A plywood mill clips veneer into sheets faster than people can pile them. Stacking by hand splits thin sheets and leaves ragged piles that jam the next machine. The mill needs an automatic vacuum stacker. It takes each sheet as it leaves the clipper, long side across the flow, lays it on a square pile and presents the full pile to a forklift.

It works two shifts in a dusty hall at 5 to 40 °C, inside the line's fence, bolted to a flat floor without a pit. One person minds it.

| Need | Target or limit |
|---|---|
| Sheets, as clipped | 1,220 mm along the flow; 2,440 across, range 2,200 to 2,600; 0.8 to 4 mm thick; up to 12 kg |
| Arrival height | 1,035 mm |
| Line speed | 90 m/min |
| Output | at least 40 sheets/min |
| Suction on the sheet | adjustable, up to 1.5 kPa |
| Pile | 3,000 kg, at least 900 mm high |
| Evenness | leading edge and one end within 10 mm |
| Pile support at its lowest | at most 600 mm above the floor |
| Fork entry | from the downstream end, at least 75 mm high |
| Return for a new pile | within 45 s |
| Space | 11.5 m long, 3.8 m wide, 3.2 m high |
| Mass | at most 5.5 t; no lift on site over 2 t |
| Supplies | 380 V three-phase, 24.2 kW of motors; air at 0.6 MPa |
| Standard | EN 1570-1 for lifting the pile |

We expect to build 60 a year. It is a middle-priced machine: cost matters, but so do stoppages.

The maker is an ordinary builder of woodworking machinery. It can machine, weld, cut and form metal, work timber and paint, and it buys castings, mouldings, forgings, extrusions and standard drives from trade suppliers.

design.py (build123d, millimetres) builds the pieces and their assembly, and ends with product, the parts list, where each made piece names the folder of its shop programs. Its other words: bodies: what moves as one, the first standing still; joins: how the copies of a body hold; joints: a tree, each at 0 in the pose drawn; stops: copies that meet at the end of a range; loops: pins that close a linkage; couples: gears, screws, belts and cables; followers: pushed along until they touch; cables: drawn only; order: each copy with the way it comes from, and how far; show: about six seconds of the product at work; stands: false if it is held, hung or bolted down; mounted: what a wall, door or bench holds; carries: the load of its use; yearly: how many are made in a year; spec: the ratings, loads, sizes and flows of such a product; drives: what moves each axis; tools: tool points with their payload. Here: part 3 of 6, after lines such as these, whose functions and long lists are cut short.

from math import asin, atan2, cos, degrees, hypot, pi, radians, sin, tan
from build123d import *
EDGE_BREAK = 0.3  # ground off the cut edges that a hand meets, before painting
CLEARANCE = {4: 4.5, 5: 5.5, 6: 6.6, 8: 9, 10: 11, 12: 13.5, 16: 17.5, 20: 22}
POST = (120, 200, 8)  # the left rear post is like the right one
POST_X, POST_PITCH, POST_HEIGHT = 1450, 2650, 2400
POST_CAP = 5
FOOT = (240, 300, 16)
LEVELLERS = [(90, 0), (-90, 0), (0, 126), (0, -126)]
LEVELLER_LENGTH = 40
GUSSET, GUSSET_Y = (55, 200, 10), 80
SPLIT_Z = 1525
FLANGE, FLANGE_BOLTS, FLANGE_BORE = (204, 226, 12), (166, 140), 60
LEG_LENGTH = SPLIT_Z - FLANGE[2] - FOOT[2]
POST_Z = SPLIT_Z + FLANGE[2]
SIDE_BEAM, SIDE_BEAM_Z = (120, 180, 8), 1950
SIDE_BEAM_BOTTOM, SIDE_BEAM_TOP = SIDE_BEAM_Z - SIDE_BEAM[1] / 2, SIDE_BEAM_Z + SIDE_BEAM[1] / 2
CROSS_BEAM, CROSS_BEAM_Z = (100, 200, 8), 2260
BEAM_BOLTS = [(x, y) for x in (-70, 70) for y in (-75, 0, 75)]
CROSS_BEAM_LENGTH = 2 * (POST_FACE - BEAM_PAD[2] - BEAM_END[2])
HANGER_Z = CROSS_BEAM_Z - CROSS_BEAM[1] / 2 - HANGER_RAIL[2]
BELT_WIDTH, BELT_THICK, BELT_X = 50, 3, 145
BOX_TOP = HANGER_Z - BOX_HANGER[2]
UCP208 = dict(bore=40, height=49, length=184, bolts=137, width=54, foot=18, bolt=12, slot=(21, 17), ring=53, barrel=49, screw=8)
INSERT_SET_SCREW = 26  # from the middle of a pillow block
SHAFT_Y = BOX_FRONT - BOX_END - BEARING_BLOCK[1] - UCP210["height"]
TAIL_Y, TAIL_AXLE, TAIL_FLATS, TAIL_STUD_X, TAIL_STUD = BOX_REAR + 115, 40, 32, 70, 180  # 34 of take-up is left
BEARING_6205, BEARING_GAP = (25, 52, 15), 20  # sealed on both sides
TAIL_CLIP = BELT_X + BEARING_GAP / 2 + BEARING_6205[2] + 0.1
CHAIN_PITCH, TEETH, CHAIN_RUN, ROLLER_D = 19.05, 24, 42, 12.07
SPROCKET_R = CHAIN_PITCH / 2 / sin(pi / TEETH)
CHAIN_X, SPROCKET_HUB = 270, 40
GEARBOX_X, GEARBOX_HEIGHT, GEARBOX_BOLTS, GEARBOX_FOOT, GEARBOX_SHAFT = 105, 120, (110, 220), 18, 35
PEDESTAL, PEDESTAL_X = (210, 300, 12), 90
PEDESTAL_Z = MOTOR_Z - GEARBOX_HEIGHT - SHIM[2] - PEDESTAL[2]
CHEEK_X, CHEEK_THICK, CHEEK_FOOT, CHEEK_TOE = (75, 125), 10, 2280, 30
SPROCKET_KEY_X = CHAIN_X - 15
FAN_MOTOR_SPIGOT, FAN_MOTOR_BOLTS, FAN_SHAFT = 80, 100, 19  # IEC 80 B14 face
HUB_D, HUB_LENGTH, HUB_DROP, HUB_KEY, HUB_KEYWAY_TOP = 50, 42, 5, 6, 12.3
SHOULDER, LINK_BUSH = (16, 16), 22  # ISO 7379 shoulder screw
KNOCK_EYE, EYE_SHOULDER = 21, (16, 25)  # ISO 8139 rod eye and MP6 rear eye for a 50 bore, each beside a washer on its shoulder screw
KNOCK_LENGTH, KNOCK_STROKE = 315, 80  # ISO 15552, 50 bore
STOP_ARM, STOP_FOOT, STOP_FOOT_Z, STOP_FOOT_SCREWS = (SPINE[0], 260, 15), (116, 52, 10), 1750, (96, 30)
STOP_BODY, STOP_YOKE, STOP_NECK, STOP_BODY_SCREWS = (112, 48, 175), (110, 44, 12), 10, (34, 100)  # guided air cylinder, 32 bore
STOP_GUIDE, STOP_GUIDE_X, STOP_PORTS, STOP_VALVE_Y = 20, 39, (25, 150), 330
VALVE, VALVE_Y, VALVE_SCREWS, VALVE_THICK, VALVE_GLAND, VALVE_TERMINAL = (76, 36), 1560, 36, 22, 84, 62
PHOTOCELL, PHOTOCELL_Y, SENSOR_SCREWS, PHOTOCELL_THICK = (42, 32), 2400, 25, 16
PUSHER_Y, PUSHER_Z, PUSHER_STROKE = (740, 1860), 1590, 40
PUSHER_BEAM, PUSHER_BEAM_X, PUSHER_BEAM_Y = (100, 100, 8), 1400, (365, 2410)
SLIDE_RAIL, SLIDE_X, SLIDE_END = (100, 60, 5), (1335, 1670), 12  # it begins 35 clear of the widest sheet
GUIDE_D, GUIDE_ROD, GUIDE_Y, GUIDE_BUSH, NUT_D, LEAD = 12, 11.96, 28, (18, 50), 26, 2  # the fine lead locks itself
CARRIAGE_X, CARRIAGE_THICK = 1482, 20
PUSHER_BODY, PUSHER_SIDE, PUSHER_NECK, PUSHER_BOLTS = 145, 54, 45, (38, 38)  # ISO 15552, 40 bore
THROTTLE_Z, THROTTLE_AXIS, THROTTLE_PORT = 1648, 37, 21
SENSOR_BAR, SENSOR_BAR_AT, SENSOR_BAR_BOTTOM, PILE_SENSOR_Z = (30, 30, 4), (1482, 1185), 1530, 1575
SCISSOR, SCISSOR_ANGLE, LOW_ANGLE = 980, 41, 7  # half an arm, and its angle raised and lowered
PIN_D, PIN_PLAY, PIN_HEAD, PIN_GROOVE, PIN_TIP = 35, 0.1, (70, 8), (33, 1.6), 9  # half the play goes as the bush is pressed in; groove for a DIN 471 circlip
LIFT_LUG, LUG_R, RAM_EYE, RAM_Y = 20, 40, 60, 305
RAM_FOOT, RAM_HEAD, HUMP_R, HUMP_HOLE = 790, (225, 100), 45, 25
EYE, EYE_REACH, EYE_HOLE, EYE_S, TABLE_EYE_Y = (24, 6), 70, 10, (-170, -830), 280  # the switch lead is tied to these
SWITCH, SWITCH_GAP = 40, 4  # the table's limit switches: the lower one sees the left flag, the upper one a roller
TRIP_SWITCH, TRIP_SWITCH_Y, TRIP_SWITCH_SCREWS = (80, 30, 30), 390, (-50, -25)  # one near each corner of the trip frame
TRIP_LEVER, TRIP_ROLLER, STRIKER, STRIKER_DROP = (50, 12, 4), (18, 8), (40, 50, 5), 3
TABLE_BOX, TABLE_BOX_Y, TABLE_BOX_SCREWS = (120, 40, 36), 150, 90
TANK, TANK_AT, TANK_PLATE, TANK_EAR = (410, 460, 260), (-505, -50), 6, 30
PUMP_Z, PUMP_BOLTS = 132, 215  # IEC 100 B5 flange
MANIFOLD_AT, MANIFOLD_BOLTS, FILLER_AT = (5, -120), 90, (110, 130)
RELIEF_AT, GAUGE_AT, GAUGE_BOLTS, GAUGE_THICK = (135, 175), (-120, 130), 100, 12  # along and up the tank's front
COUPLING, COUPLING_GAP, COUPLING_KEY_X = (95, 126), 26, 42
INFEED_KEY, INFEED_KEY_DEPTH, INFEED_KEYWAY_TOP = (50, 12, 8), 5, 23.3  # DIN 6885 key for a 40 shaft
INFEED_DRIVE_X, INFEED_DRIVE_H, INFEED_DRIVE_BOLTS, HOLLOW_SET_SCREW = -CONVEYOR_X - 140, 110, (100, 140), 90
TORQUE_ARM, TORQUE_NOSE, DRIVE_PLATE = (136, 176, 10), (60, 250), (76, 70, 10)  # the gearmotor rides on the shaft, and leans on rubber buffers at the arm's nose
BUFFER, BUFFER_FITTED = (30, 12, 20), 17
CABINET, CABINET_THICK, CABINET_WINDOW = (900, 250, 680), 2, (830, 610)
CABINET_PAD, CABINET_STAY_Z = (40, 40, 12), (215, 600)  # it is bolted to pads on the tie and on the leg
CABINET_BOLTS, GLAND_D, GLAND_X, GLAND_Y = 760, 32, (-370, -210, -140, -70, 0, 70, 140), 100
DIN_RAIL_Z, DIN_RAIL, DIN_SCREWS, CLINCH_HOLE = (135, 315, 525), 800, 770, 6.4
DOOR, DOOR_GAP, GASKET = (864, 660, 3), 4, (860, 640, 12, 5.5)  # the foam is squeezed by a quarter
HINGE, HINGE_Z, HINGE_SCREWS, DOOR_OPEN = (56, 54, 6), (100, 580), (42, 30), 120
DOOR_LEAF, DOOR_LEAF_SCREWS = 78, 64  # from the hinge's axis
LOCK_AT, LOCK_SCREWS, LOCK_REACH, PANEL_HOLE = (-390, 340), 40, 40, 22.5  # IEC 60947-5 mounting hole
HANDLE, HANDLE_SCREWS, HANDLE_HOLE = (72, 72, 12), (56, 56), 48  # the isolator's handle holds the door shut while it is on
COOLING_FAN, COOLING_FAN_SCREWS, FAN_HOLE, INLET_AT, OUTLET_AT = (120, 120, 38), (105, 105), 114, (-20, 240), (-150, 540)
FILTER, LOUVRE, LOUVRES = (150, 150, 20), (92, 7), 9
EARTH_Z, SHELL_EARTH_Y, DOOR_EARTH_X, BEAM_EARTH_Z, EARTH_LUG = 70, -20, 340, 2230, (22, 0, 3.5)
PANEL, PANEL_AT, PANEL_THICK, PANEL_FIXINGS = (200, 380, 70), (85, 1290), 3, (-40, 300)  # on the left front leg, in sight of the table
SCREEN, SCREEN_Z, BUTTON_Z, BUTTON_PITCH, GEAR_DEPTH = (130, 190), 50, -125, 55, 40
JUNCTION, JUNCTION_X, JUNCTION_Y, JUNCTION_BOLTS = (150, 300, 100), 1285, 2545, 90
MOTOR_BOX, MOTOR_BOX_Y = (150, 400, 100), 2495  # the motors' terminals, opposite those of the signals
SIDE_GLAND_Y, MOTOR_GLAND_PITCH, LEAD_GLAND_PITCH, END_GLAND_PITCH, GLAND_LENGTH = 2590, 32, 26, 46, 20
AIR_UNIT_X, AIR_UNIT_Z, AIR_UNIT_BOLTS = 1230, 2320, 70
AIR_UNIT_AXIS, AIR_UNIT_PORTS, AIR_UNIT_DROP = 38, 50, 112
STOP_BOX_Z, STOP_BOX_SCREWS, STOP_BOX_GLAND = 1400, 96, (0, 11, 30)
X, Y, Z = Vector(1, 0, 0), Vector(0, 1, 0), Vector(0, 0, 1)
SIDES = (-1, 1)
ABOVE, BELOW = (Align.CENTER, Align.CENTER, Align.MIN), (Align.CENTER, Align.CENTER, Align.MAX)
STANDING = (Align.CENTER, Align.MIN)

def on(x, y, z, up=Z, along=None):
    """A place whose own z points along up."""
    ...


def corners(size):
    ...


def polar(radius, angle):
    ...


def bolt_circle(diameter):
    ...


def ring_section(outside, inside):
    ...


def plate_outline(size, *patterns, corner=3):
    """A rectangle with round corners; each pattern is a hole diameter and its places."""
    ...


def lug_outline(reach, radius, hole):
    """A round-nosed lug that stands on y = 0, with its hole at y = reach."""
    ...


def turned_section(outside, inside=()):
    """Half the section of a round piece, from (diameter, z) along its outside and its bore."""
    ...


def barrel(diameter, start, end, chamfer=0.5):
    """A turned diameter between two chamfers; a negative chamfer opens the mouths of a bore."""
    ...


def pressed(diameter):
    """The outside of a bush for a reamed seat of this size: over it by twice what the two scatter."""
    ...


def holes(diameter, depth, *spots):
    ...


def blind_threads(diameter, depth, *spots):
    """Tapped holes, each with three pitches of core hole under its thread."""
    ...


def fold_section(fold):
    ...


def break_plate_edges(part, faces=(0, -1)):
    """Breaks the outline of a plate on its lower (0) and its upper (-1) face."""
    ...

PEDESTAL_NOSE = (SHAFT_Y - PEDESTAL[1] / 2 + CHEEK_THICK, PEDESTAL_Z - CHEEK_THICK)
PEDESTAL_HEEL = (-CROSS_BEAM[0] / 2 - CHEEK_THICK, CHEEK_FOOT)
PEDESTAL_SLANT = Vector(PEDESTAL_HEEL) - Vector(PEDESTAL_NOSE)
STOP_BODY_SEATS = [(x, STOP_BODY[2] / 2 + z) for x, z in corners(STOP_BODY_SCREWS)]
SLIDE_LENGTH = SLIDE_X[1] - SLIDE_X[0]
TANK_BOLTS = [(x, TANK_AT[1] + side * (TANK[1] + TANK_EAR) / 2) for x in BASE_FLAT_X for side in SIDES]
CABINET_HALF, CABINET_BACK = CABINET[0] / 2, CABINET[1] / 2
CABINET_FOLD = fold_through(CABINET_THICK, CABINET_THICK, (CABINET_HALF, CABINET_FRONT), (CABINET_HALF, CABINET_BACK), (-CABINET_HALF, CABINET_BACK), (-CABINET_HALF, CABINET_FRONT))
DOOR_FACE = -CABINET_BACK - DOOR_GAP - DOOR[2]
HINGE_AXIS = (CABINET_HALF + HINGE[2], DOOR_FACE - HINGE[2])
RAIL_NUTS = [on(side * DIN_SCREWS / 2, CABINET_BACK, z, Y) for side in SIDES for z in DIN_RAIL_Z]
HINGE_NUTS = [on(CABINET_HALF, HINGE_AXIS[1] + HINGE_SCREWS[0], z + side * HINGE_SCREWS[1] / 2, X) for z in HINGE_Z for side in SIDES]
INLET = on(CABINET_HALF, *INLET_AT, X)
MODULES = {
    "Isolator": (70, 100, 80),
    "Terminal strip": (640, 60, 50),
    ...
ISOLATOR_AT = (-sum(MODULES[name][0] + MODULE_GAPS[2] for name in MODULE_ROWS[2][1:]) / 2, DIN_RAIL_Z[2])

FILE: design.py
def make_cabinet_shell():
    with BuildPart() as shell:
        extrude(fold_section(CABINET_FOLD), CABINET[2], Z)
        holes(CLINCH_HOLE, CABINET_THICK, *RAIL_NUTS, *HINGE_NUTS)
        holes(CLEARANCE[10], CABINET_THICK, *[on(-CABINET_HALF, 0, z, -X) for z in CABINET_STAY_Z])
        holes(6, CABINET_THICK, on(CABINET_HALF, SHELL_EARTH_Y, EARTH_Z, X))
        holes(FAN_HOLE, CABINET_THICK, INLET)
        holes(CLEARANCE[4], CABINET_THICK, *[INLET * Pos(x, y) for x, y in corners(COOLING_FAN_SCREWS)])
    return shell.part


def make_cabinet_front():
    with BuildPart() as front:
        with BuildSketch():
            Rectangle(CABINET[0], CABINET[2])
            RectangleRounded(*CABINET_WINDOW, 6, mode=Mode.SUBTRACT)
        extrude(amount=CABINET_THICK)
        chamfer(front.faces().filter_by(Axis.Z).edges(), EDGE_BREAK)
    return front.part


def make_cabinet_roof():
    with BuildPart() as roof:
        extrude(plate_outline(CABINET, corner=2 * CABINET_THICK), CABINET_THICK, Z)
        break_plate_edges(roof.part, faces=[-1])
    return roof.part


def make_cabinet_floor():
    with BuildPart() as floor:
        extrude(plate_outline(CABINET, (CLEARANCE[10], [(side * CABINET_BOLTS / 2, 0) for side in SIDES]), (GLAND_D + 0.5, [(x, GLAND_Y) for x in GLAND_X]), corner=2 * CABINET_THICK), CABINET_THICK, Z)
        break_plate_edges(floor.part, faces=[0])
    return floor.part


LEAF_SEATS = [(HINGE_AXIS[0] - DOOR_LEAF_SCREWS, z + side * HINGE_SCREWS[1] / 2) for z in HINGE_Z for side in SIDES]
LOCK_SEATS = [(LOCK_AT[0], LOCK_AT[1] + side * LOCK_SCREWS / 2) for side in SIDES]
HANDLE_SEATS = [(ISOLATOR_AT[0] + x, ISOLATOR_AT[1] + z) for x, z in corners(HANDLE_SCREWS)]
OUTLET_SEATS = [(OUTLET_AT[0] + x, OUTLET_AT[1] + z) for x, z in corners(COOLING_FAN_SCREWS)]


def make_cabinet_door():
    openings = ((PANEL_HOLE, [LOCK_AT]), (HANDLE_HOLE, [ISOLATOR_AT]), (FAN_HOLE, [OUTLET_AT]), (6, [(DOOR_EARTH_X, EARTH_Z)]), (CLEARANCE[5], LEAF_SEATS), (4, LOCK_SEATS + HANDLE_SEATS + OUTLET_SEATS))
    with BuildPart() as door:
        with BuildSketch():
            with Locations((0, CABINET[2] / 2)):
                RectangleRounded(*DOOR[:2], 6)
            for diameter, spots in openings:
                with Locations(*spots):
                    Circle(diameter / 2, mode=Mode.SUBTRACT)
        extrude(amount=DOOR[2])
        break_plate_edges(door.part)
    return door.part


SCREEN_SCREWS = [side * (SCREEN[1] / 2 + 8) for side in SIDES]
PANEL_SCREWS = corners((PANEL[0] - 16, PANEL[1] - 16))
BUTTONS = [(k * BUTTON_PITCH, BUTTON_Z) for k in (-1, 0, 1)]


def make_panel_face():
    with BuildPart() as face:
        with BuildSketch():
            add(plate_outline(PANEL, (CLEARANCE[4], [*PANEL_SCREWS, *[(0, SCREEN_Z + z) for z in SCREEN_SCREWS]]), (PANEL_HOLE, BUTTONS), corner=6))
            with Locations((0, SCREEN_Z)):
                Rectangle(*SCREEN, mode=Mode.SUBTRACT)
        extrude(amount=PANEL_THICK)
        break_plate_edges(face.part)
    return face.part


# Bought pieces, drawn to their catalogue sizes

HEXAGONS = {6: (10, 4, 5.2), 8: (13, 5.3, 6.8), 10: (16, 6.4, 8.4), 12: (18, 7.5, 10.8), 16: (24, 10, 14.8)}  # across flats, head, nut
SOCKET_HEADS = {4: (7, 3), 5: (8.5, 4), 6: (10, 5), 8: (13, 6)}  # head and key
WASHERS = {5: (10, 5.3, 1), 6: (12, 6.4, 1.6), 8: (16, 8.4, 1.6), 10: (20, 10.5, 2), 12: (24, 13, 2.5), 16: (30, 17, 3)}  # outside, bore, thickness
THICK_WASHERS = {8: (21, 8.4, 4), 12: (30, 13, 6)}  # DIN 7349, over wide slots
BUFFER_GRIP = 2 * BUFFER_FITTED + TORQUE_ARM[2] + THICK_WASHERS[12][2]


def make_bolt(d, length):
    flats, head, _ = HEXAGONS[d]
    with BuildPart() as bolt:
        with BuildSketch():
            RegularPolygon(flats / 2, 6, major_radius=False)
        extrude(amount=head)
        Cylinder(d / 2, length, align=BELOW)
    return bolt.part


def make_nut(d):
    flats, _, height = HEXAGONS[d]
    with BuildPart() as nut:
        with BuildSketch():
            RegularPolygon(flats / 2, 6, major_radius=False)
            Circle(d / 2, mode=Mode.SUBTRACT)
        extrude(amount=height)
    return nut.part


def make_lock_nut(d):
    flats, _, height = HEXAGONS[d]
    with BuildPart() as nut:
        add(make_nut(d))
        revolve(turned_section([(0.94 * flats, height), (0.8 * flats, height + 0.3 * d)], [(d, height), (d, height + 0.3 * d)]), Axis.Z)  # nylon insert
    return nut.part


def key_socket(flats, top, depth):
    with BuildSketch(Plane.XY.offset(top)) as socket:
        RegularPolygon(flats / 2, 6, major_radius=False)
    extrude(socket.sketch, depth, -Z, mode=Mode.SUBTRACT)


def make_cap_screw(d, length):
    head, key = SOCKET_HEADS[d]
    with BuildPart() as screw:
        Cylinder(head / 2, d, align=ABOVE)
        Cylinder(d / 2, length, align=BELOW)
        key_socket(key, d, 0.55 * d)
    return screw.part


def make_set_screw(d, length):
    with BuildPart() as screw:
        revolve(turned_section([(d - 1.2, -length), (d, 0.6 - length), (d, 0)]), Axis.Z)
        key_socket(d / 2, 0, d / 2)
    return screw.part


def make_wood_screw():
    with BuildPart() as screw:
        revolve(turned_section([(0.4, -50), (5, -44), (5, -2.5), (10, 0)]), Axis.Z)
    return screw.part


def make_shoulder_screw(d, grip, thread, reach):
    with BuildPart() as screw:
        revolve(turned_section([(thread, -grip - reach), (thread, -grip), (d - 0.04, -grip), (d - 0.04, 0), (1.5 * d, 0), (1.5 * d, 0.7 * d)]), Axis.Z)
        key_socket(d / 2, 0.7 * d, 0.4 * d)
    return screw.part


THUMB_SCREW = 16


def make_thumb_screw():
    with BuildPart() as screw:
        revolve(turned_section([(6, -THUMB_SCREW), (6, 0), (12, 0), (12, 10), *barrel(24, 10, 15)]), Axis.Z)
    return screw.part


def make_washer(d, sizes=WASHERS):
    with BuildPart() as washer:
        extrude(ring_section(*sizes[d][:2]), sizes[d][2], Z)
    return washer.part


def make_grommet():
    lip, thick = EYE_HOLE + 4, EYE[1]
    with BuildPart() as grommet:
        revolve(turned_section([(EYE_HOLE - 1, -2), (EYE_HOLE + 1.5, 0), (EYE_HOLE, 0), (EYE_HOLE, thick), (lip, thick), (lip, thick + 2)], [(6, -2), (6, thick + 2)]), Axis.Z)
    return grommet.part


def make_clinch_nut():
    with BuildPart() as nut:
        revolve(turned_section([(CLINCH_HOLE, -0.9), (CLINCH_HOLE, 0), (8.7, 0), (8.7, 2)], [(5, -0.9), (5, 2)]), Axis.Z)
    return nut.part


def make_coupling():
    (outside, length), bore = COUPLING, UCP208["bore"]
    with BuildPart() as coupling:
        with Locations((0, 0, -length / 2)):
            Cylinder(outside / 2, length, align=ABOVE)
        for side in SIDES:
            holes(bore, (length - COUPLING_GAP) / 2, on(0, 0, side * length / 2, side * Z))
            with Locations(on(0, 0, side * COUPLING_GAP / 2, side * Z)):
                Box(INFEED_KEYWAY_TOP, INFEED_KEY[1], length, align=(Align.MIN, Align.CENTER, Align.MIN), mode=Mode.SUBTRACT)
            holes(8, outside / 2, on(outside / 2, 0, side * COUPLING_KEY_X, X))
    return coupling.part


def make_buffer():
    with BuildPart() as buffer:
        extrude(ring_section(*BUFFER[:2]), BUFFER_FITTED, Z)
    return buffer.part


def make_stud(length):
    with BuildPart() as stud:
        Cylinder(8, length, align=BELOW)
    return stud.part


def make_earth_stud():
    with BuildPart() as stud:
        Cylinder(3, 16, align=ABOVE)
    return stud.part


def make_earth_lug(d):
    reach, _, radius = EARTH_LUG
    with BuildPart() as lug:
        add(make_washer(d))
        with Locations((d / 2 + 1, 0)):
            Box(reach - d / 2 - 1, 5, WASHERS[d][2], align=(Align.MIN, Align.CENTER, Align.MIN))
        with Locations(on(*EARTH_LUG, -X)):
            Cylinder(radius - 0.2, 10, align=ABOVE)  # crimp barrel
    return lug.part


def make_grease_nipple():
    with BuildPart() as nipple:
        revolve(turned_section([(6, -6), (6, 0), (7, 0), (7, 3), (4.5, 4), (4.5, 5.5), (6.5, 7), (4, 10)]), Axis.Z)
    return nipple.part


def make_circlip(groove, outside, thick):
    with BuildPart() as clip:
        with BuildSketch():
            add(ring_section(outside, groove))
            Rectangle(groove / 10, outside, align=STANDING, mode=Mode.SUBTRACT)
        extrude(amount=thick)
    return clip.part


def make_key(length, width, height):
    with BuildPart() as key:
        with BuildSketch():
            SlotOverall(length, width)
        extrude(amount=height)
    return key.part


def make_bearing_ring(outside, inside):
    with BuildPart() as ring:
        extrude(ring_section(outside, inside), BEARING_6205[2], Z)
    return ring.part


def insert_outside(unit, play=0):
    ring = unit["ring"] + 2 * play
    return [(ring, -19), (ring, -8 - play), (ring + 16, -8 - play), (ring + 16, 8 + play), (ring, 8 + play), (ring, 33)]


def make_pillow_block(unit):
    with BuildPart() as block:
        with Locations((0, -unit["height"], 0)):
            Box(unit["length"], unit["foot"], unit["width"], align=(Align.CENTER, Align.MIN, Align.CENTER))
            Box(2 * unit["barrel"] - 4, unit["height"], 36, align=(Align.CENTER, Align.MIN, Align.CENTER))
        Cylinder(unit["barrel"] - 1, 36)
        with Locations(Rot(0, 0, 30) * on(0, unit["barrel"] - 3, 0, Y)):
            Cylinder(4, 14, align=ABOVE)  # grease nipple
        revolve(turned_section(insert_outside(unit, 0.2)), Axis.Z, mode=Mode.SUBTRACT)
        with BuildSketch(Plane.XZ.offset(unit["height"])):
            with GridLocations(unit["bolts"], 1, 2, 1):
                SlotOverall(*unit["slot"])
        extrude(amount=-unit["foot"], mode=Mode.SUBTRACT)
    return block.part


def make_insert(unit):
    with BuildPart() as ring:
        revolve(turned_section(insert_outside(unit), [(unit["bore"], -19), (unit["bore"], 33)]), Axis.Z)
        holes(unit["screw"], unit["ring"] / 2, on(0, unit["ring"] / 2, INSERT_SET_SCREW, Y))
    return ring.part


def make_belt(pulley, centres):
    with BuildPart() as belt:
        with BuildSketch():
            with Locations((centres / 2, 0)):
                SlotCenterToCenter(centres, pulley + 2 * BELT_THICK)
                SlotCenterToCenter(centres, pulley, mode=Mode.SUBTRACT)
        extrude(amount=BELT_WIDTH / 2, both=True)
    return belt.part

def make_chain():
    half_turn = [polar(SPROCKET_R, 360 / TEETH * k - 90) for k in range(TEETH // 2)]
    run = CHAIN_RUN * CHAIN_PITCH
    side = [*[(run + x, y) for x, y in half_turn], *[(run - k * CHAIN_PITCH, SPROCKET_R) for k in range(CHAIN_RUN)]]
    pins = [Vector(p) for p in (*side, *[(run - x, -y) for x, y in side])]
    with BuildPart() as chain:
        with BuildSketch():
            with Locations(*pins):
                Circle(ROLLER_D / 2)
        extrude(amount=6, both=True)
        with BuildSketch(Plane.XY.offset(6), Plane.XY.offset(-10)):
            with Locations((run / 2, 0)):
                SlotCenterToCenter(run, 2 * SPROCKET_R + 15)
                SlotCenterToCenter(run, 2 * SPROCKET_R - 15, mode=Mode.SUBTRACT)  # link plates
        extrude(amount=4)
    return chain.part


SPROCKET_SET_SCREW = -20


def make_sprocket(bore, key, keyway):
    seat = ROLLER_D / 2 + 0.15
    with BuildPart() as sprocket:
        with BuildSketch(Plane.XY.offset(-5.5)):
            Circle(SPROCKET_R + 5)
            with PolarLocations(SPROCKET_R, TEETH):
                Circle(seat, mode=Mode.SUBTRACT)
                Polygon((-2, -seat + 0.4), (8, -seat - 3), (8, seat + 3), (-2, seat - 0.4), align=None, mode=Mode.SUBTRACT)
        extrude(amount=11)
        with Locations((0, 0, 5.5)):
            Cylinder(45, SPROCKET_HUB, align=BELOW)
            Cylinder(bore / 2, SPROCKET_HUB, align=BELOW, mode=Mode.SUBTRACT)
            Box(keyway, key, SPROCKET_HUB, align=(Align.MIN, Align.CENTER, Align.MAX), mode=Mode.SUBTRACT)
        holes(8, 45, on(45, 0, SPROCKET_SET_SCREW, X))
    return sprocket.part


def motor_frame(plane, diameter, length):
    """A fan-cooled motor's ribbed frame and cowl, from the plane along its z."""
    cowl = 0.36 * length
    with BuildSketch(plane) as ribs:
        Circle(diameter / 2 - 12)
        with PolarLocations(diameter / 2 - 9, 20):
            Rectangle(14, 4)
    extrude(ribs.sketch, length - cowl, plane.z_dir)
    with BuildPart() as cover:
        with Locations(plane.offset(length - cowl)):
            Cylinder(diameter / 2, cowl, align=ABOVE)
        fillet(cover.edges().filter_by(GeomType.CIRCLE).sort_by(Axis(plane.origin, plane.z_dir))[-1], diameter / 8)
        with BuildSketch(plane.offset(length)):
            with PolarLocations(diameter / 4.5, 8):
                Rectangle(diameter / 5, diameter / 16)
        extrude(amount=-3, mode=Mode.SUBTRACT)
    add(cover.part)


def fan_rotor_outside(play=0):
    return [(25 + 2 * play, -HUB_DROP), (25 + 2 * play, 40 - play), (70 + 2 * play, 40 - play), (70 + 2 * play, 140 + play)]


FAN_GLAND = (100, -62, 75)


def make_fan_motor():
    with BuildPart() as motor:
        revolve(turned_section([(FAN_MOTOR_SPIGOT - 0.1, -3), (FAN_MOTOR_SPIGOT - 0.1, 0), (120, 0), (120, 14), (140, 22), (140, 34)]), Axis.Z)
        motor_frame(Plane.XY.offset(34), 156, 206)
        with Locations((60, 0, 92)):
            Box(68, 84, 88, align=(Align.MIN, Align.CENTER, Align.CENTER))  # terminal box
        with Locations(on(*FAN_GLAND, Y)):
            Cylinder(11, 22, align=ABOVE)
        revolve(turned_section(fan_rotor_outside(0.3)), Axis.Z, mode=Mode.SUBTRACT)
        blind_threads(6, 11, *[on(x, y, 0, -Z) for x, y in bolt_circle(FAN_MOTOR_BOLTS)])
    return motor.part


FAN_SHAFT_END = -HUB_DROP - 40


def make_fan_rotor():
    with BuildPart() as rotor:
        revolve(turned_section([(FAN_SHAFT, FAN_SHAFT_END), (FAN_SHAFT, -HUB_DROP), *fan_rotor_outside()]), Axis.Z)
        with Locations((0, 0, -HUB_DROP - 20)):
            Box(HUB_KEYWAY_TOP - 0.3, HUB_KEY, 32, align=(Align.MIN, Align.CENTER, Align.CENTER))
        blind_threads(6, 16, on(0, 0, FAN_SHAFT_END, -Z))
    return rotor.part


def gear_output_outside(play=0):
    return [(80 + 2 * play, -play), (80 + 2 * play, 60 + play), (GEARBOX_SHAFT + 2 * play, 60 + play), (GEARBOX_SHAFT + 2 * play, CHAIN_X - GEARBOX_X + 14)]


GEARMOTOR_GLAND = (150, 0, -200)


def make_head_gearmotor():
    """Its output shaft lies along z, and its feet at -y."""
    with BuildPart() as unit:
        with BuildSketch():
            with Locations((0, GEARBOX_FOOT - GEARBOX_HEIGHT - 10)):
                RectangleRounded(176, 184, 34, align=STANDING)
        extrude(amount=85, both=True)
        with Locations((0, -GEARBOX_HEIGHT, 0)):
            Box(260, GEARBOX_FOOT, 160, align=(Align.CENTER, Align.MIN, Align.CENTER))
        with Locations((0, -20, 0)), GridLocations(1, 40, 1, 3):
            Box(184, 8, 140)  # cooling ribs
        revolve(turned_section([(176, -104), (176, -85), (124, -85), (124, 92), (96, 112)]), Axis.Z)
        motor_frame(on_plane(0, 0, -104, -Z), 168, 300)
        with Locations((64, 0, GEARMOTOR_GLAND[2])):
            Box(64, 96, 104, align=(Align.MIN, Align.CENTER, Align.CENTER))  # terminal box
        with Locations(on(*GEARMOTOR_GLAND, -X)):
            Cylinder(18, 24, align=ABOVE)
        with Locations((0, 92, -225)):
            Torus(14, 4)  # lifting eye
        with Locations(on(0, 68, -225, Y)):
            Cylinder(9, 12, align=ABOVE)
        revolve(turned_section(gear_output_outside(0.3)), Axis.Z, mode=Mode.SUBTRACT)
        holes(CLEARANCE[12], GEARBOX_FOOT, *[on(y, GEARBOX_FOOT - GEARBOX_HEIGHT, x, Y) for x, y in corners(GEARBOX_BOLTS)])
    return unit.part


def on_plane(x, y, z, up):
    return Plane(on(x, y, z, up))


GEARBOX_KEY, GEARBOX_KEYWAY = 10, 20.8


def make_gear_output():
    with BuildPart() as shaft:
        revolve(turned_section(gear_output_outside()), Axis.Z)
        with Locations((0, 0, SPROCKET_KEY_X - GEARBOX_X)):
            Box(GEARBOX_KEY, GEARBOX_KEYWAY - 0.3, 40, align=(Align.CENTER, Align.MIN, Align.CENTER))
    return shaft.part


def hollow_shaft_outside(play=0):
    return [(60 + 2 * play, -78), (60 + 2 * play, -20 - play), (120 + 2 * play, -20 - play), (120 + 2 * play, 20 + play), (60 + 2 * play, 20 + play), (60 + 2 * play, HOLLOW_SET_SCREW + 10)]


INFEED_GLAND = (260, -160)
INFEED_DRIVE_THREADS = [(s, INFEED_DRIVE_H, x) for x, s in corners(INFEED_DRIVE_BOLTS)]


def make_infeed_gearmotor():
    with BuildPart() as unit:
        with BuildSketch():
            with Locations((0, INFEED_DRIVE_H - 105)):
                RectangleRounded(200, 210, 16)
        extrude(amount=70, both=True)
        with Locations(on(100, -10, 0, X)):
            Cylinder(80, 20, align=ABOVE)
        motor_frame(on_plane(120, -10, 0, X), 184, 320)
        with Locations((INFEED_GLAND[0], -82, 0)):
            Box(104, 56, 96, align=(Align.CENTER, Align.MAX, Align.CENTER))  # terminal box
        with Locations(on(*INFEED_GLAND, 0, Y)):
            Cylinder(13, 24, align=ABOVE)
        revolve(turned_section(hollow_shaft_outside(0.3)), Axis.Z, mode=Mode.SUBTRACT)
        blind_threads(10, 18, *[on(*spot, Y) for spot in INFEED_DRIVE_THREADS])
    return unit.part


def make_hollow_shaft():
    (_, start), *_, (outside, end) = hollow_shaft_outside()
    with BuildPart() as shaft:
        revolve(turned_section(hollow_shaft_outside(), [(UCP208["bore"], start), (UCP208["bore"], end)]), Axis.Z)
        with Locations((0, 0, start)):
            Box(INFEED_KEY[1], INFEED_KEYWAY_TOP, end - start, align=(Align.CENTER, Align.MIN, Align.MIN), mode=Mode.SUBTRACT)
        holes(8, outside / 2, on(-outside / 2, 0, HOLLOW_SET_SCREW, -X))
    return shaft.part


AIR_PORT, AIR_FITTING = 15, 12  # from each end of a barrel; the push-in fitting's height


def air_barrel(side, start, length, bore, rod, stroke):
    """An ISO 15552 barrel along z, with its two square covers, its nose and a port in each cover."""
    with Locations((0, 0, start), (0, 0, start + length - 30)):
        Box(side, side, 30, align=ABOVE)
    with BuildSketch(Plane.XY.offset(start)) as profile:
        RectangleRounded(side - 4, side - 4, 8)
    extrude(profile.sketch, length, Z)
    with Locations((0, 0, start + length)):
        Cylinder(bore * 0.4, 20, align=ABOVE)
    with Locations(*[on(side / 2, 0, start + z, X) for z in (AIR_PORT, length - AIR_PORT)]):
        Cylinder(7, AIR_FITTING, align=ABOVE)
    holes(rod + 0.1, 70, Pos(0, 0, start + length + 20))
    holes(bore + 0.1, stroke + 20, Pos(0, 0, start + 60 + stroke))


KNOCK_BODY = (65, 27, 186)


def make_knock_cylinder():
    with BuildPart() as cylinder:
        air_barrel(*KNOCK_BODY, 50, 20, KNOCK_STROKE)
        extrude(Plane((-KNOCK_EYE / 2, 0, KNOCK_BODY[1]), x_dir=-Y, z_dir=X) * lug_outline(KNOCK_BODY[1], 18, SHOULDER[0]), KNOCK_EYE, X)
    return cylinder.part


def make_knock_rod():
    piston = KNOCK_BODY[1] + 40
    with BuildPart() as rod:
        revolve(turned_section([(50, piston), (50, piston + 20), (20, piston + 20), (20, KNOCK_LENGTH - 36)]), Axis.Z)
        extrude(Plane((-KNOCK_EYE / 2, 0, KNOCK_LENGTH - 36), x_dir=Y, z_dir=X) * lug_outline(36, 18, SHOULDER[0]), KNOCK_EYE, X)
    return rod.part


STOP_RODS = ((-STOP_GUIDE_X, STOP_GUIDE), (0, 16), (STOP_GUIDE_X, STOP_GUIDE))


def make_stop_cylinder():
    with BuildPart() as cylinder:
        extrude(plate_outline(STOP_BODY, corner=4), STOP_BODY[2], Z)
        with Locations(*[on(STOP_BODY[0] / 2, 0, z, X) for z in STOP_PORTS]):
            Cylinder(7, AIR_FITTING, align=ABOVE)
        for x, diameter in STOP_RODS:
            holes(diameter + 0.1, STOP_BODY[2] - 5, on(x, 0, 0, -Z))
        blind_threads(6, 12, *[on(x, -STOP_BODY[1] / 2, z, -Y) for x, z in STOP_BODY_SEATS])
    return cylinder.part


def make_stop_rods():
    with BuildPart() as rods:
        extrude(Plane.XY.offset(-STOP_NECK) * plate_outline(STOP_YOKE, (6, corners(STOP_FOOT_SCREWS))), STOP_YOKE[2], -Z)
        for x, diameter in STOP_RODS:
            with Locations((x, 0, -STOP_NECK)):
                Cylinder(diameter / 2, STOP_NECK + STOP_BODY[2] - 5, align=ABOVE)
    return rods.part


def make_pusher_cylinder():
    with BuildPart() as cylinder:
        air_barrel(PUSHER_SIDE, 0, PUSHER_BODY, 40, 16, PUSHER_STROKE)
        blind_threads(6, 16, *[on(x, y, 0, -Z) for x, y in corners(PUSHER_BOLTS)])
    return cylinder.part


PUSHER_SHOULDER = PUSHER_BODY + PUSHER_NECK


def make_pusher_rod():
    with BuildPart() as rod:
        revolve(turned_section([(40, 40), (40, 60), (16, 60), (16, PUSHER_SHOULDER), (12, PUSHER_SHOULDER), (12, PUSHER_SHOULDER + 24)]), Axis.Z)
    return rod.part


def ram_length(angle):
    """Between a lift cylinder's pins, with the scissor arms at this angle."""
    return (Vector(RAM_HEAD) - Vector(polar(RAM_FOOT, -2 * angle))).length


RAM_LENGTH = ram_length(SCISSOR_ANGLE)
RAM_STROKE = round(RAM_LENGTH - ram_length(LOW_ANGLE))
RAM_BARREL, RAM_BORE, RAM_ROD, RAM_GLAND, RAM_PISTON, RAM_PORT = (120, 58, 520), 100, 56, 50, 40, (80, 0, 110)


def eye_nipple(z):
    with Locations(on(0, 35, z, Y)):
        Cylinder(3.5, 11, align=ABOVE)  # greases the eye's bronze bush


def make_ram_barrel():
    outside, start, end = RAM_BARREL
    with BuildPart() as ram:
        revolve(turned_section([(outside - 24, start), (outside, start + 12), (outside, end - RAM_GLAND), (outside + 6, end - RAM_GLAND), (outside + 6, end - 3), (outside, end)]), Axis.Z)
        extrude(Plane((-RAM_EYE / 2, 0, start), x_dir=-Y, z_dir=X) * lug_outline(start, 36, PIN_D), RAM_EYE, X)
        eye_nipple(10)
        with Locations(on(*RAM_PORT, -X)):
            Cylinder(15, 24, align=ABOVE)  # G3/8 port with its hose-burst valve
        holes(RAM_ROD + 0.1, RAM_GLAND, Pos(0, 0, end))
        holes(RAM_BORE + 0.1, RAM_STROKE + RAM_PISTON, Pos(0, 0, end - RAM_GLAND))
    return ram.part


def make_ram_rod():
    top = RAM_BARREL[2] - RAM_GLAND
    with BuildPart() as rod:
        revolve(turned_section([(RAM_BORE, top - RAM_PISTON), (RAM_BORE, top), (RAM_ROD, top), (RAM_ROD, RAM_LENGTH - 55)]), Axis.Z)
        extrude(Plane((-RAM_EYE / 2, 0, RAM_LENGTH - 55), x_dir=Y, z_dir=X) * lug_outline(55, 36, PIN_D), RAM_EYE, X)
        eye_nipple(RAM_LENGTH - 10)
    return rod.part


MANIFOLD = (112, 80, 60)


def bolt_heads(d, *spots):
    with BuildSketch(*[Plane(spot) for spot in spots]) as heads:
        RegularPolygon(HEXAGONS[d][0] / 2, 6, major_radius=False)
    extrude(heads.sketch, HEXAGONS[d][1], Plane(spots[0]).z_dir)


def make_tank():
    """The power pack's tank, with its relief valve, level gauge, filler and drain; pump and suction filter lie inside."""
    relief, gauge = on(RELIEF_AT[0], -TANK[1] / 2, RELIEF_AT[1], -Y), on(GAUGE_AT[0], -TANK[1] / 2, GAUGE_AT[1], -Y, Z)
    with BuildPart() as tank:
        extrude(plate_outline((TANK[0], TANK[1] + 2 * TANK_EAR), (CLEARANCE[8], [(x - TANK_AT[0], y - TANK_AT[1]) for x, y in TANK_BOLTS])), TANK_PLATE, -Z)
        extrude(plate_outline(TANK, corner=8), TANK[2], Z)
        extrude(Plane.XY.offset(TANK[2]) * plate_outline((TANK[0] + 8, TANK[1] + 8), corner=8), TANK_PLATE, Z)
        with Locations(relief):
            Box(*MANIFOLD, align=ABOVE)
            Cylinder(16, MANIFOLD[2] + 24, align=ABOVE)  # setting knob
        with Locations(relief * on(0, 0, MANIFOLD[2] / 2, -Y)):
            Cylinder(20, MANIFOLD[1], align=ABOVE)  # cartridge
        with BuildSketch(Plane(gauge)):
            SlotCenterToCenter(GAUGE_BOLTS, 30)
        extrude(amount=GAUGE_THICK)
        with Locations(Pos(*FILLER_AT, TANK[2] + TANK_PLATE)):
            Cylinder(15, 8, align=ABOVE)
            with Locations((0, 0, 8)):
                Cylinder(25, 22, align=ABOVE)
        bolt_heads(8, *[relief * Pos(side * MANIFOLD_BOLTS / 2, 0, MANIFOLD[2]) for side in SIDES], *[gauge * Pos(side * GAUGE_BOLTS / 2, 0, GAUGE_THICK) for side in SIDES])
        bolt_heads(16, on(0, -TANK[1] / 2, 25, -Y))  # drain plug
    return tank.part


def make_pump_motor():
    with BuildPart() as unit:
        revolve(turned_section([(250, 0), (250, 14), (160, 14), (160, 36)]), Axis.Z)
        motor_frame(Plane.XY.offset(36), 184, 274)
        with Locations((72, 0, 130)):
            Box(60, 96, 104, align=(Align.MIN, Align.CENTER, Align.CENTER))  # terminal box
        bolt_heads(12, *[Pos(x, y, 14) for x, y in bolt_circle(PUMP_BOLTS)])
    return unit.part


def make_manifold():
    with BuildPart() as block:
        Box(*MANIFOLD, align=ABOVE)
        with Locations((0, 0, MANIFOLD[2])):
            Cylinder(18, 42, align=ABOVE)  # lowering valve's coil
        with Locations(on(0, -MANIFOLD[1] / 2, MANIFOLD[2] / 2, -Y)):
            Cylinder(14, 20, align=ABOVE)  # check valve
        with Locations(on(0, MANIFOLD[1] / 2, MANIFOLD[2] / 2, Y)):
            Cylinder(12, 34, align=ABOVE)  # flow regulator, ahead of the lowering valve
        bolt_heads(8, *[Pos(side * MANIFOLD_BOLTS / 2, 0, MANIFOLD[2]) for side in SIDES])
    return block.part


def make_guide_rod():
    with BuildPart() as rod:
        revolve(turned_section(barrel(GUIDE_ROD, 0, SLIDE_LENGTH)), Axis.Z)
    return rod.part


def make_lead_screw():
    start, end, journal = SLIDE_END + 0.1, SLIDE_LENGTH - SLIDE_END - 0.1, GUIDE_D - 0.04
    with BuildPart() as screw:
        revolve(turned_section([(journal, 0), (journal, start), (16, start), (16, end), (journal, end), (journal, SLIDE_LENGTH + 23)]), Axis.Z)
    return screw.part


def make_lead_nut():
    with BuildPart() as nut:
        revolve(turned_section([(pressed(NUT_D), -10), (pressed(NUT_D), CARRIAGE_THICK), (34, CARRIAGE_THICK), (34, CARRIAGE_THICK + 5)], [(16.1, -10), (16.1, CARRIAGE_THICK + 5)]), Axis.Z)
    return nut.part


def make_handwheel():
    with BuildPart() as wheel:
        with BuildSketch(Plane.XZ):
            with Locations((43, 16)):
                RectangleRounded(14, 14, 5)
        revolve(axis=Axis.Z)
        Cylinder(14, 22, align=ABOVE)
        with Locations((0, 0, 16)), PolarLocations(26, 3, start_angle=60):
            Box(30, 9, 3.6)
        with Locations((-43, 0, 23)):
            Cone(2, 8, 8, align=ABOVE)
        with Locations((-43, 0, 31)):
            Cylinder(8, 42, align=ABOVE)
        holes(GUIDE_D, 22, Pos(0, 0, 22))
        holes(6, 14, on(14, 0, 6, X))
    return wheel.part


def make_throttle():
    with BuildPart() as valve:
        revolve(turned_section([(12, -12), (12, 0), (22, 0), (22, THROTTLE_AXIS - 15), (2 * THROTTLE_PORT, THROTTLE_AXIS - 15), (2 * THROTTLE_PORT, THROTTLE_AXIS + 15), (18, 56), (18, 76)]), Axis.Z)
    return valve.part


def make_air_valve():
    with BuildPart() as valve:
        Box(*VALVE, VALVE_THICK, align=ABOVE)
        with Locations((56, 0, 1)):
            Box(36, 30, VALVE_THICK, align=ABOVE)  # coil with its plug
        with Locations(on(VALVE_GLAND, 0, VALVE_THICK / 2, -X)):
            Cylinder(6, 10, align=ABOVE)  # gland
        holes(5, VALVE_GLAND - VALVE_TERMINAL, on(VALVE_GLAND, 0, VALVE_THICK / 2, X))
        holes(CLEARANCE[4], VALVE_THICK, *[Pos(side * VALVE_SCREWS / 2, 0, VALVE_THICK) for side in SIDES])
    return valve.part


def make_photocell():
    with BuildPart() as sensor:
        extrude(plate_outline(PHOTOCELL, (CLEARANCE[4], [(side * SENSOR_SCREWS / 2, 0) for side in SIDES])), PHOTOCELL_THICK, Z)
        with Locations(on(0, -PHOTOCELL[1] / 2, PHOTOCELL_THICK / 2, -Y)):
            Cylinder(6, 3, align=ABOVE)  # lens
    return sensor.part


def make_proximity_switch():
    with BuildPart() as switch:
        Box(SWITCH, SWITCH, SWITCH, align=ABOVE)
        blind_threads(5, 12, *[on(side * SENSOR_SCREWS / 2, 0, 0, -Z) for side in SIDES])
    return switch.part


def make_trip_switch():
    length, width, height = TRIP_SWITCH
    with BuildPart() as switch:
        with Locations((width / 2 - length / 2, 0)):
            Box(*TRIP_SWITCH, align=ABOVE)
        holes(8.1, 20, Pos(0, 0, height))
        blind_threads(4, 12, *[on(s, 0, 0, -Z) for s in TRIP_SWITCH_SCREWS])
    return switch.part


def make_switch_lever():
    length, width, thick = TRIP_LEVER
    with BuildPart() as lever:
        with BuildSketch(Plane.XY.offset(1)):
            with Locations((length / 2, 0)):
                SlotCenterToCenter(length, width)
        extrude(amount=thick)
        with Locations((0, 0, 1)):
            Cylinder(4, 20, align=BELOW)
        with Locations((length, 0, 1 + thick)):
            Cylinder(TRIP_ROLLER[0] / 2, TRIP_ROLLER[1], align=ABOVE)
    return lever.part


def make_table_box():
    with BuildPart() as box:
        extrude(plate_outline(TABLE_BOX, corner=5), TABLE_BOX[2], Z)
        blind_threads(5, 12, *[on(side * TABLE_BOX_SCREWS / 2, 0, 0, -Z) for side in SIDES])
    return box.part


SIDE_GLANDS, FRONT_GLANDS, BACK_GLANDS = BOX_TOP - 13, SIDE_BEAM_TOP + 27, HANGER_Z - 35  # their heights
END_GLANDS = [k * END_GLAND_PITCH for k in (-1, 0, 1)]
MOTOR_LANES = [SIDE_GLAND_Y - k * MOTOR_GLAND_PITCH for k in range(9)]
LEAD_LANES = [SIDE_GLAND_Y - k * LEAD_GLAND_PITCH for k in range(6)]


def terminal_box(size, middle, side_gland, lanes, front=()):
    """It hangs by its top at z = 0, with a row of glands toward the machine's middle at x."""
    screws = [(side * JUNCTION_BOLTS / 2, middle - POST_PITCH) for side in SIDES]
    diameter, side = side_gland
    glands = [
        *[(diameter, on(side * size[0] / 2, middle - y, HANGER_Z - SIDE_GLANDS, side * X)) for y in lanes],
        *[(36, on(x, -size[1] / 2, HANGER_Z - BACK_GLANDS, -Y)) for x in END_GLANDS],
        *[(24, on(x, size[1] / 2, HANGER_Z - FRONT_GLANDS, Y)) for x in front],
    ]
    with BuildPart() as box:
        extrude(plate_outline(size, (CLEARANCE[6], screws), corner=8), size[2], Z)
        holes(16, size[2] - 8, *[Pos(x, y, size[2]) for x, y in screws])
        for diameter, spot in glands:
            with Locations(spot):
                Cylinder(diameter / 2, GLAND_LENGTH, align=ABOVE)
    return box.part


def make_junction_box():
    return terminal_box(JUNCTION, JUNCTION_Y, (18, -1), LEAD_LANES, END_GLANDS)


def make_motor_box():
    return terminal_box(MOTOR_BOX, MOTOR_BOX_Y, (24, 1), MOTOR_LANES)


def make_air_unit():
    with BuildPart() as unit:
        extrude(plate_outline((92, 40), (CLEARANCE[6], [(side * AIR_UNIT_BOLTS / 2, 0) for side in SIDES])), 4, Z)
        with Locations((0, 0, 4)):
            Box(AIR_UNIT_PORTS, 56, 62, align=ABOVE)
        with Locations(on(0, 28, AIR_UNIT_AXIS, Y)):
            Cylinder(19, 72, align=ABOVE)  # regulator knob
        with Locations(on(0, -28, AIR_UNIT_AXIS, -Y)):
            Cylinder(23, AIR_UNIT_DROP - 28, align=ABOVE)  # filter bowl
        with Locations((0, 0, 66)):
            Cylinder(21, 20, align=ABOVE)  # gauge
    return unit.part


def make_stop_station():
    with BuildPart() as station:
        extrude(plate_outline((114, 40), (CLEARANCE[5], [(side * STOP_BOX_SCREWS / 2, 0) for side in SIDES])), 4, Z)
        extrude(plate_outline((72, 72), corner=6), 56, Z)
        holes(22, 42, Pos(0, 0, 56))
        holes(8, 36, on(0, 36, STOP_BOX_GLAND[2], Y))  # cable entry
    return station.part


def make_stop_button():
    with BuildPart() as button:
        revolve(turned_section([(22, -GEAR_DEPTH), (22, 0), (30, 0), (30, 8), (20, 8), (20, 18), (40, 18), (40, 26), (28, 32)]), Axis.Z)
    return button.part


def make_push_button():
    with BuildPart() as button:
        revolve(turned_section([(22, -GEAR_DEPTH), (22, 0), (30, 0), (30, 10), (24, 10), (22, 13)]), Axis.Z)
    return button.part


PANEL_GLAND = (-PANEL[0] / 2 + 45, PANEL[1] / 2 + GLAND_LENGTH, 16)
PANEL_BLOCK, PANEL_BLOCK_Y, PANEL_LEAD = (70, 30, 24), 110, 4  # the terminals behind the screen


def make_panel_case():
    with BuildPart() as case:
        extrude(plate_outline(PANEL, corner=6), PANEL[2], Z)
        with BuildSketch(Plane.XY.offset(PANEL_THICK)):
            Rectangle(PANEL[0] - 2 * PANEL_THICK, PANEL[1] - 2 * PANEL_THICK)
            with Locations(*PANEL_SCREWS):
                RectangleRounded(16, 16, 4, mode=Mode.SUBTRACT)
        extrude(amount=PANEL[2], mode=Mode.SUBTRACT)
        with Locations((PANEL_GLAND[0], PANEL_BLOCK_Y)):
            Box(*PANEL_BLOCK, align=ABOVE)
        with Locations(on(*PANEL_GLAND, -Y)):
            Cylinder(12, GLAND_LENGTH, align=ABOVE)
        holes(12, GLAND_LENGTH + PANEL_THICK, on(*PANEL_GLAND, Y))
        holes(CLEARANCE[6], PANEL_THICK, *[Pos(-PANEL_FIXINGS[0], side * PANEL_FIXINGS[1] / 2, PANEL_THICK) for side in SIDES])
        blind_threads(4, 12, *[Pos(x, y, PANEL[2]) for x, y in PANEL_SCREWS])
    return case.part


def make_isolator():
    with BuildPart() as switch:
        add(make_module("Isolator"))
        with Locations((0, 0, MODULES["Isolator"][2])):
            Box(8, 8, CABINET_BACK - CABINET_THICK - DOOR_FACE + 8 - MODULES["Isolator"][2], align=ABOVE)  # shaft
    return switch.part


def make_isolator_handle():
    with BuildPart() as handle:
        extrude(plate_outline(HANDLE, (CLEARANCE[4], corners(HANDLE_SCREWS)), corner=6), HANDLE[2], Z)
        Cylinder(24, HANDLE[2] + 8, align=ABOVE)
        Box(16, 68, HANDLE[2] + 28, align=ABOVE)
        holes(16, HANDLE[2], on(0, 0, 0, -Z))  # takes the shaft
    return handle.part


def make_wall_leaf():
    length, height, thick = HINGE
    with BuildPart() as leaf:
        with Locations((-thick, 0)):
            Box(thick, length, height, align=(Align.MIN, Align.MIN, Align.CENTER))
        Cylinder(thick, height)
        Box(4 * thick, 4 * thick, height / 3 + 0.2, mode=Mode.SUBTRACT)
        Cylinder(thick / 2, height)  # pin
        holes(CLEARANCE[5], thick, *[on(0, HINGE_SCREWS[0], side * HINGE_SCREWS[1] / 2, X) for side in SIDES])
    return leaf.part


LEAF_THREADS = [(-DOOR_LEAF_SCREWS, HINGE[2], side * HINGE_SCREWS[1] / 2) for side in SIDES]


def make_door_leaf():
    _, height, thick = HINGE
    with BuildPart() as leaf:
        with Locations((-2 * thick, 0)):
            Box(DOOR_LEAF - 2 * thick, thick, height, align=(Align.MAX, Align.MIN, Align.CENTER))
        Box(2 * thick, thick, height / 3, align=(Align.MAX, Align.MIN, Align.CENTER))
        Cylinder(thick, height / 3)
        Cylinder(thick / 2 + 0.05, height, mode=Mode.SUBTRACT)
        holes(5, thick, *[on(*spot, Y) for spot in LEAF_THREADS])
    return leaf.part


LOCK_FLANGE = DOOR_GAP + CABINET_THICK


def make_door_lock():
    with BuildPart() as lock:
        extrude(plate_outline((30, LOCK_SCREWS + 12), (CLEARANCE[4], [(0, side * LOCK_SCREWS / 2) for side in SIDES])), LOCK_FLANGE, Z)
        Cylinder(11, DOOR[2] + 8, align=BELOW)
        holes(12.2, LOCK_FLANGE + DOOR[2] + 8, Pos(0, 0, LOCK_FLANGE))
    return lock.part


def make_lock_cam():
    with BuildPart() as cam:
        revolve(turned_section([(12, -DOOR[2]), (12, LOCK_FLANGE), (18, LOCK_FLANGE), (18, LOCK_FLANGE + 10)]), Axis.Z)
        Box(8, 8, DOOR[2] + 8, align=BELOW)  # for the key
        with Locations((0, 0, LOCK_FLANGE + 6)):
            Box(LOCK_REACH, 16, 4, align=(Align.MIN, Align.CENTER, Align.MIN))
        with BuildSketch(Plane.YZ.offset(LOCK_REACH)):
            Polygon(*[(y, LOCK_FLANGE + z) for y, z in ((-1, 0), (1, 0), (8, 3), (8, 6), (-8, 6), (-8, 3))], align=None)  # its ramps draw the door onto the gasket
        extrude(amount=-12)
    return cam.part


def make_door_gasket():
    length, height, width, thick = GASKET
    with BuildPart() as gasket:
        with BuildSketch():
            RectangleRounded(length, height, width + 4)
            RectangleRounded(length - 2 * width, height - 2 * width, 4, mode=Mode.SUBTRACT)
        extrude(amount=thick)
    return gasket.part


def make_air_filter():
    with BuildPart() as housing:  # its mat lies behind the louvres
        with BuildSketch():
            add(plate_outline(FILTER, (CLEARANCE[4], corners(COOLING_FAN_SCREWS)), corner=6))
            with GridLocations(1, LOUVRE[1] + 4, 1, LOUVRES):
                SlotOverall(*LOUVRE, mode=Mode.SUBTRACT)
        extrude(amount=FILTER[2])
    return housing.part


def make_panel_nut():
    with BuildPart() as nut:
        extrude(ring_section(30, 22), 6, Z)
    return nut.part


def make_touch_screen():
    with BuildPart() as screen:
        extrude(plate_outline((SCREEN[0] + 32, SCREEN[1] + 32), (4, [(0, y) for y in SCREEN_SCREWS]), corner=6), 8, Z)
        Box(SCREEN[0] - 1, SCREEN[1] - 1, GEAR_DEPTH, align=BELOW)
    return screen.part


def make_cooling_fan():
    with BuildPart() as fan:
        extrude(plate_outline(COOLING_FAN, (4, corners(COOLING_FAN_SCREWS)), (FAN_HOLE, [(0, 0)])), COOLING_FAN[2], Z)
        with Locations((0, 0, 6)):
            Cylinder(24, 28, align=ABOVE)
        with Locations((0, 0, 20)), PolarLocations(40, 5), Locations(Rot(35, 0, 0)):
            Box(36, 24, 1.5)  # blades
    return fan.part


GLAND_BORE, GLAND_THREAD = 25, 11


def make_cable_gland():
    with BuildPart() as gland:
        with BuildSketch():
            RegularPolygon(18, 6, major_radius=False)
        extrude(amount=6)
        revolve(turned_section([(GLAND_D, -GLAND_THREAD), (GLAND_D, 8), (35, 8), (35, 24), (29, 30)]), Axis.Z)
        holes(GLAND_BORE, 30 + GLAND_THREAD, Pos(0, 0, 30))
    return gland.part


def make_gland_nut():
    with BuildPart() as nut:
        with BuildSketch():
            RegularPolygon(20.5, 6, major_radius=False)
            Circle(GLAND_D / 2, mode=Mode.SUBTRACT)
        extrude(amount=7)
    return nut.part


def make_din_rail():
    with BuildPart() as rail:  # EN 60715 TH35-7.5
        with BuildSketch(Plane.YZ):
            Polygon((-13.5, 0), (13.5, 0), (13.5, 6.5), (17.5, 6.5), (17.5, 7.5), (12.5, 7.5), (12.5, 1), (-12.5, 1), (-12.5, 7.5), (-17.5, 7.5), (-17.5, 6.5), (-13.5, 6.5), align=None)
        extrude(amount=DIN_RAIL / 2, both=True)
        holes(CLEARANCE[5], 1, *[Pos(side * DIN_SCREWS / 2, 0, 1) for side in SIDES])
    return rail.part


def make_module(name):
    width, height, depth = MODULES[name]
    with BuildPart() as module:
        with Locations((0, 0, 5)):
            Box(width, height, depth - 20, align=ABOVE)
            Box(width, 45, depth - 5, align=ABOVE)
            Box(width, 32, 2.5, align=ABOVE, mode=Mode.SUBTRACT)
        with Locations((0, 0, 6.5)):
            Box(width, 35, 1, align=ABOVE, mode=Mode.SUBTRACT)
    return module.part


# Where the copies go, what joins them, and the order in which they come
# Set screws, shoulder screws, the pushers' pads and all screws on fans and gearmotors go in with thread locker, for which joins has no word

places, bodies, joins = {}, {"frame": []}, []
joints, loops, couples, followers, stops, drives, floor_fixed = [], [], [], [], [], [], []


class Group:
    """A sub-assembly, placed by its frame."""

    def __init__(self, name, frame=Location(), body="frame"):
        self.name, self.frame, self.body, self.steps = name, frame, body, []

    def point(self, *xyz):
        return list((self.frame * Pos(*xyz)).position)

    def way(self, direction):
        return [round(v, 6) for v in (self.frame * Pos(direction)).position - self.frame.position]

    def copy(self, piece, spot, body=None):
        places.setdefault(piece, []).append(self.frame * spot)
        name = f"{piece}-{len(places[piece])}"
        bodies.setdefault(body or self.body, []).append(name)
        return name

    def step(self, names, way=Z, travel=60, path=None, in_place=None):
        how = {"in_place": in_place} if in_place else {"path": [self.way(move) for move in path]} if path else {"from": self.way(way), "travel": travel}
        self.steps.append({"put": list(names), **how})

    def put(self, piece, *spots, way=None, travel=60, path=None, in_place=None, body=None, **joined):
        """Copies of a piece, which come along their own z unless a way is given; weld=, press= and so on name what each is joined to."""
        names = [self.copy(piece, spot, body) for spot in spots]
        joins.extend([name, other, kind] for kind, others in joined.items() for other in others for name in names)
        self.step(names, way or Plane(spots[0]).z_dir, travel, path, in_place)
        return names

    def fasten(self, screw, *seats, washer="Washer", **how):
        """Screws with a washer each, on the faces that they clamp."""
        d = int(screw.partition("M")[2].partition("x")[0])
        thick = (WASHERS if washer == "Washer" else THICK_WASHERS)[d][2]
        self.put(f"{washer} M{d}", *seats, **how)
        self.put(screw, *[seat * Pos(0, 0, thick) for seat in seats], **how)

    def unit(self, spot, *parts, way=Z, travel=60):
        """The fixed and the moving part of a bought unit, each as (piece, body)."""
        names = [self.copy(piece, spot, body) for piece, body in parts]
        self.step(names, way, travel)
        return names

    def take(self, group, way=Z, travel=60, path=None):
        self.steps.append({"group": group.name, "steps": group.steps})
        self.step(["@" + group.name], way, travel, path)

    def hinge(self, name, on_body, moves, at, axis, **more):
        joints.append({"name": name, "type": "hinge", "on": on_body, "moves": moves, "at": self.point(*at), "axis": self.way(axis), **more})

    def slide(self, name, on_body, moves, at, axis, travel, **more):
        joints.append({"name": name, "type": "slide", "on": on_body, "moves": moves, "at": self.point(*at), "axis": self.way(axis), "range": travel, **more})


def drive(joint, by, rated, peak, speed, brake=False):
    drives.append({"joint": joint, "by": by, "rated": rated, "peak": peak, "speed": speed, "brake": brake})


machine = Group("machine")


def erect_leg(piece, side, y):
    leg = Group(f"leg {side} {y}", Pos(side * POST_X, y))
    foot = leg.put("Foot", Pos())
    tube = leg.put(piece, Pos(0, 0, FOOT[2]), weld=foot)
    for face in SIDES:
        leg.put("Gusset", *[on(face * POST[0] / 2, row * GUSSET_Y + face * GUSSET[2] / 2, FOOT[2], -face * Y, face * X) for row in SIDES], way=face * X, weld=foot + tube)
    leg.put("Post flange", Pos(0, 0, FOOT[2] + LEG_LENGTH), weld=tube)
    for x, y in LEVELLERS:
        leg.put("Levelling screw", Pos(x, y, LEVELLER_LENGTH))
    floor_fixed.extend(foot)
    machine.take(leg)


def erect_side(side, front_post):
    frame = Group(f"side frame {side}", Pos(side * POST_X, 0))
    beam = frame.put("Side beam", on(0, POST_PITCH - POST[1] / 2, SIDE_BEAM_Z, -Y))
    for piece, y, way in ((front_post, 0, -Y), ("Rear post", POST_PITCH, Y)):
        post = frame.put(piece, Pos(0, y, POST_Z), way=way, weld=beam)
        frame.put("Post flange", Pos(0, y, SPLIT_Z), way=-Z, weld=post)
        frame.put("Post cap", Pos(0, y, POST_HEIGHT - POST_CAP), weld=post)
        frame.put("Beam pad", on(-side * POST[0] / 2, y, CROSS_BEAM_Z, -side * X), weld=post)
    if side > 0:
        frame.put("Pusher beam", on(PUSHER_BEAM_X - POST_X, PUSHER_BEAM_Y[0], SIDE_BEAM_BOTTOM - PUSHER_BEAM[1] / 2, Y, -X), way=-Z, weld=beam)
        frame.put("Sensor bar", Pos(SENSOR_BAR_AT[0] - POST_X, SENSOR_BAR_AT[1], SENSOR_BAR_BOTTOM), way=-Z, weld=beam)
    machine.take(frame)
    bolts = [(side * POST_X + x, row + y) for row in (0, POST_PITCH) for x, y in corners(FLANGE_BOLTS)]
    machine.put("Bolt M12x40", *[Pos(x, y, POST_Z) for x, y in bolts])
    machine.put("Lock nut M12", *[on(x, y, SPLIT_Z - FLANGE[2], -Z) for x, y in bolts])

def erect_cross_beam(piece, y):
    beam = Group(piece.lower(), Pos(0, y))
    tube = beam.put(piece, on(-CROSS_BEAM_LENGTH / 2, 0, CROSS_BEAM_Z, X))
    for side in SIDES:
        beam.put("Beam end", on(side * CROSS_BEAM_LENGTH / 2, 0, CROSS_BEAM_Z, side * X), weld=tube)
    beam.put("Hanger rail", Pos(0, 0, HANGER_Z), way=-Z, weld=tube)
    if y == 0:
        cheeks = beam.put("Pedestal cheek", *[on(x - CHEEK_THICK / 2, 0, 0, X) for x in CHEEK_X], way=-Y, travel=120, weld=tube)
        middle, slant = (Vector(PEDESTAL_NOSE) + Vector(PEDESTAL_HEEL)) / 2, PEDESTAL_SLANT.normalized()
        beam.put("Pedestal web", on(sum(CHEEK_X) / 2, middle.X, middle.Y, Vector(0, -slant.Y, slant.X)), way=-Z, weld=cheeks)
        beam.put("Pedestal top", Pos(PEDESTAL_X, SHAFT_Y, PEDESTAL_Z), weld=cheeks)
    machine.take(beam, travel=300)
    for side in SIDES:
        machine.put("Bolt M12x25", *[on(side * CROSS_BEAM_LENGTH / 2, y + a, CROSS_BEAM_Z + b, -side * X) for a, b in BEAM_BOLTS])


def fit_air_valve(group, spot):
    group.put("Air valve", spot)
    group.put("Screw M4x30", *[spot * Pos(side * VALVE_SCREWS / 2, 0, VALVE_THICK) for side in SIDES])


def fit_stop_station(group, spot):
    group.put("Stop station", spot)
    group.put("Screw M5x12", *[spot * Pos(side * STOP_BOX_SCREWS / 2, 0, 4) for side in SIDES])
    group.put("Stop button", spot * Pos(0, 0, 56))


def fit_photocell(group, spot):
    group.put("Photocell", spot)
    group.put("Screw M4x20", *[spot * Pos(side * SENSOR_SCREWS / 2, 0, PHOTOCELL_THICK) for side in SIDES])


tail_pulleys = {"tail pulley": [], "infeed tail": []}


def fit_tail_axle(group, kind, piece, stud, plate, stud_end, middle):
    """A dead axle with its two pulleys, tensioned by nuts on two studs that stand in a plate."""
    x, y, z = middle

    def on_studs(at):
        return [on(x + side * TAIL_STUD_X, at, z, Y) for side in SIDES]

    group.put(stud, *on_studs(stud_end))
    group.put("Nut M16", *on_studs(plate), travel=stud_end - plate + 10)
    group.put("Nut M16", *on_studs(y - TAIL_FLATS / 2 - HEXAGONS[16][2]), travel=stud_end - plate)
    unit = Group(f"{kind} axle {len(tail_pulleys[kind]) // 2 + 1}", group.frame * Pos(x, 0))
    axle = unit.put("Tail axle", on(0, y, z, X, -Z))
    for side in SIDES:
        name = f"{kind} {len(tail_pulleys[kind]) + 1}"
        idler = Group(name, unit.frame * on(side * BELT_X, y, z, side * X), name)
        pulley = idler.put(piece, Pos())
        for face in SIDES:
            _, outer = idler.unit(on(0, 0, face * BEARING_GAP / 2, face * Z), ("Bearing inner ring", "frame"), ("Bearing outer ring", name), way=face * Z)
            joins.append([outer, pulley[0], "press"])
        unit.take(idler, side * X, 80)
        unit.put("Circlip 25", on(side * TAIL_CLIP, y, z, side * X), travel=20, snap=axle)
        idler.hinge(name, "frame", name, (0, 0, 0), side * Z)
        tail_pulleys[kind].extend(pulley)
    group.take(unit, path=[Y * (stud_end - y + TAIL_FLATS / 2 + 2), -Z * 150])
    group.put("Nut M16", *on_studs(y + TAIL_FLATS / 2), travel=stud_end - y)
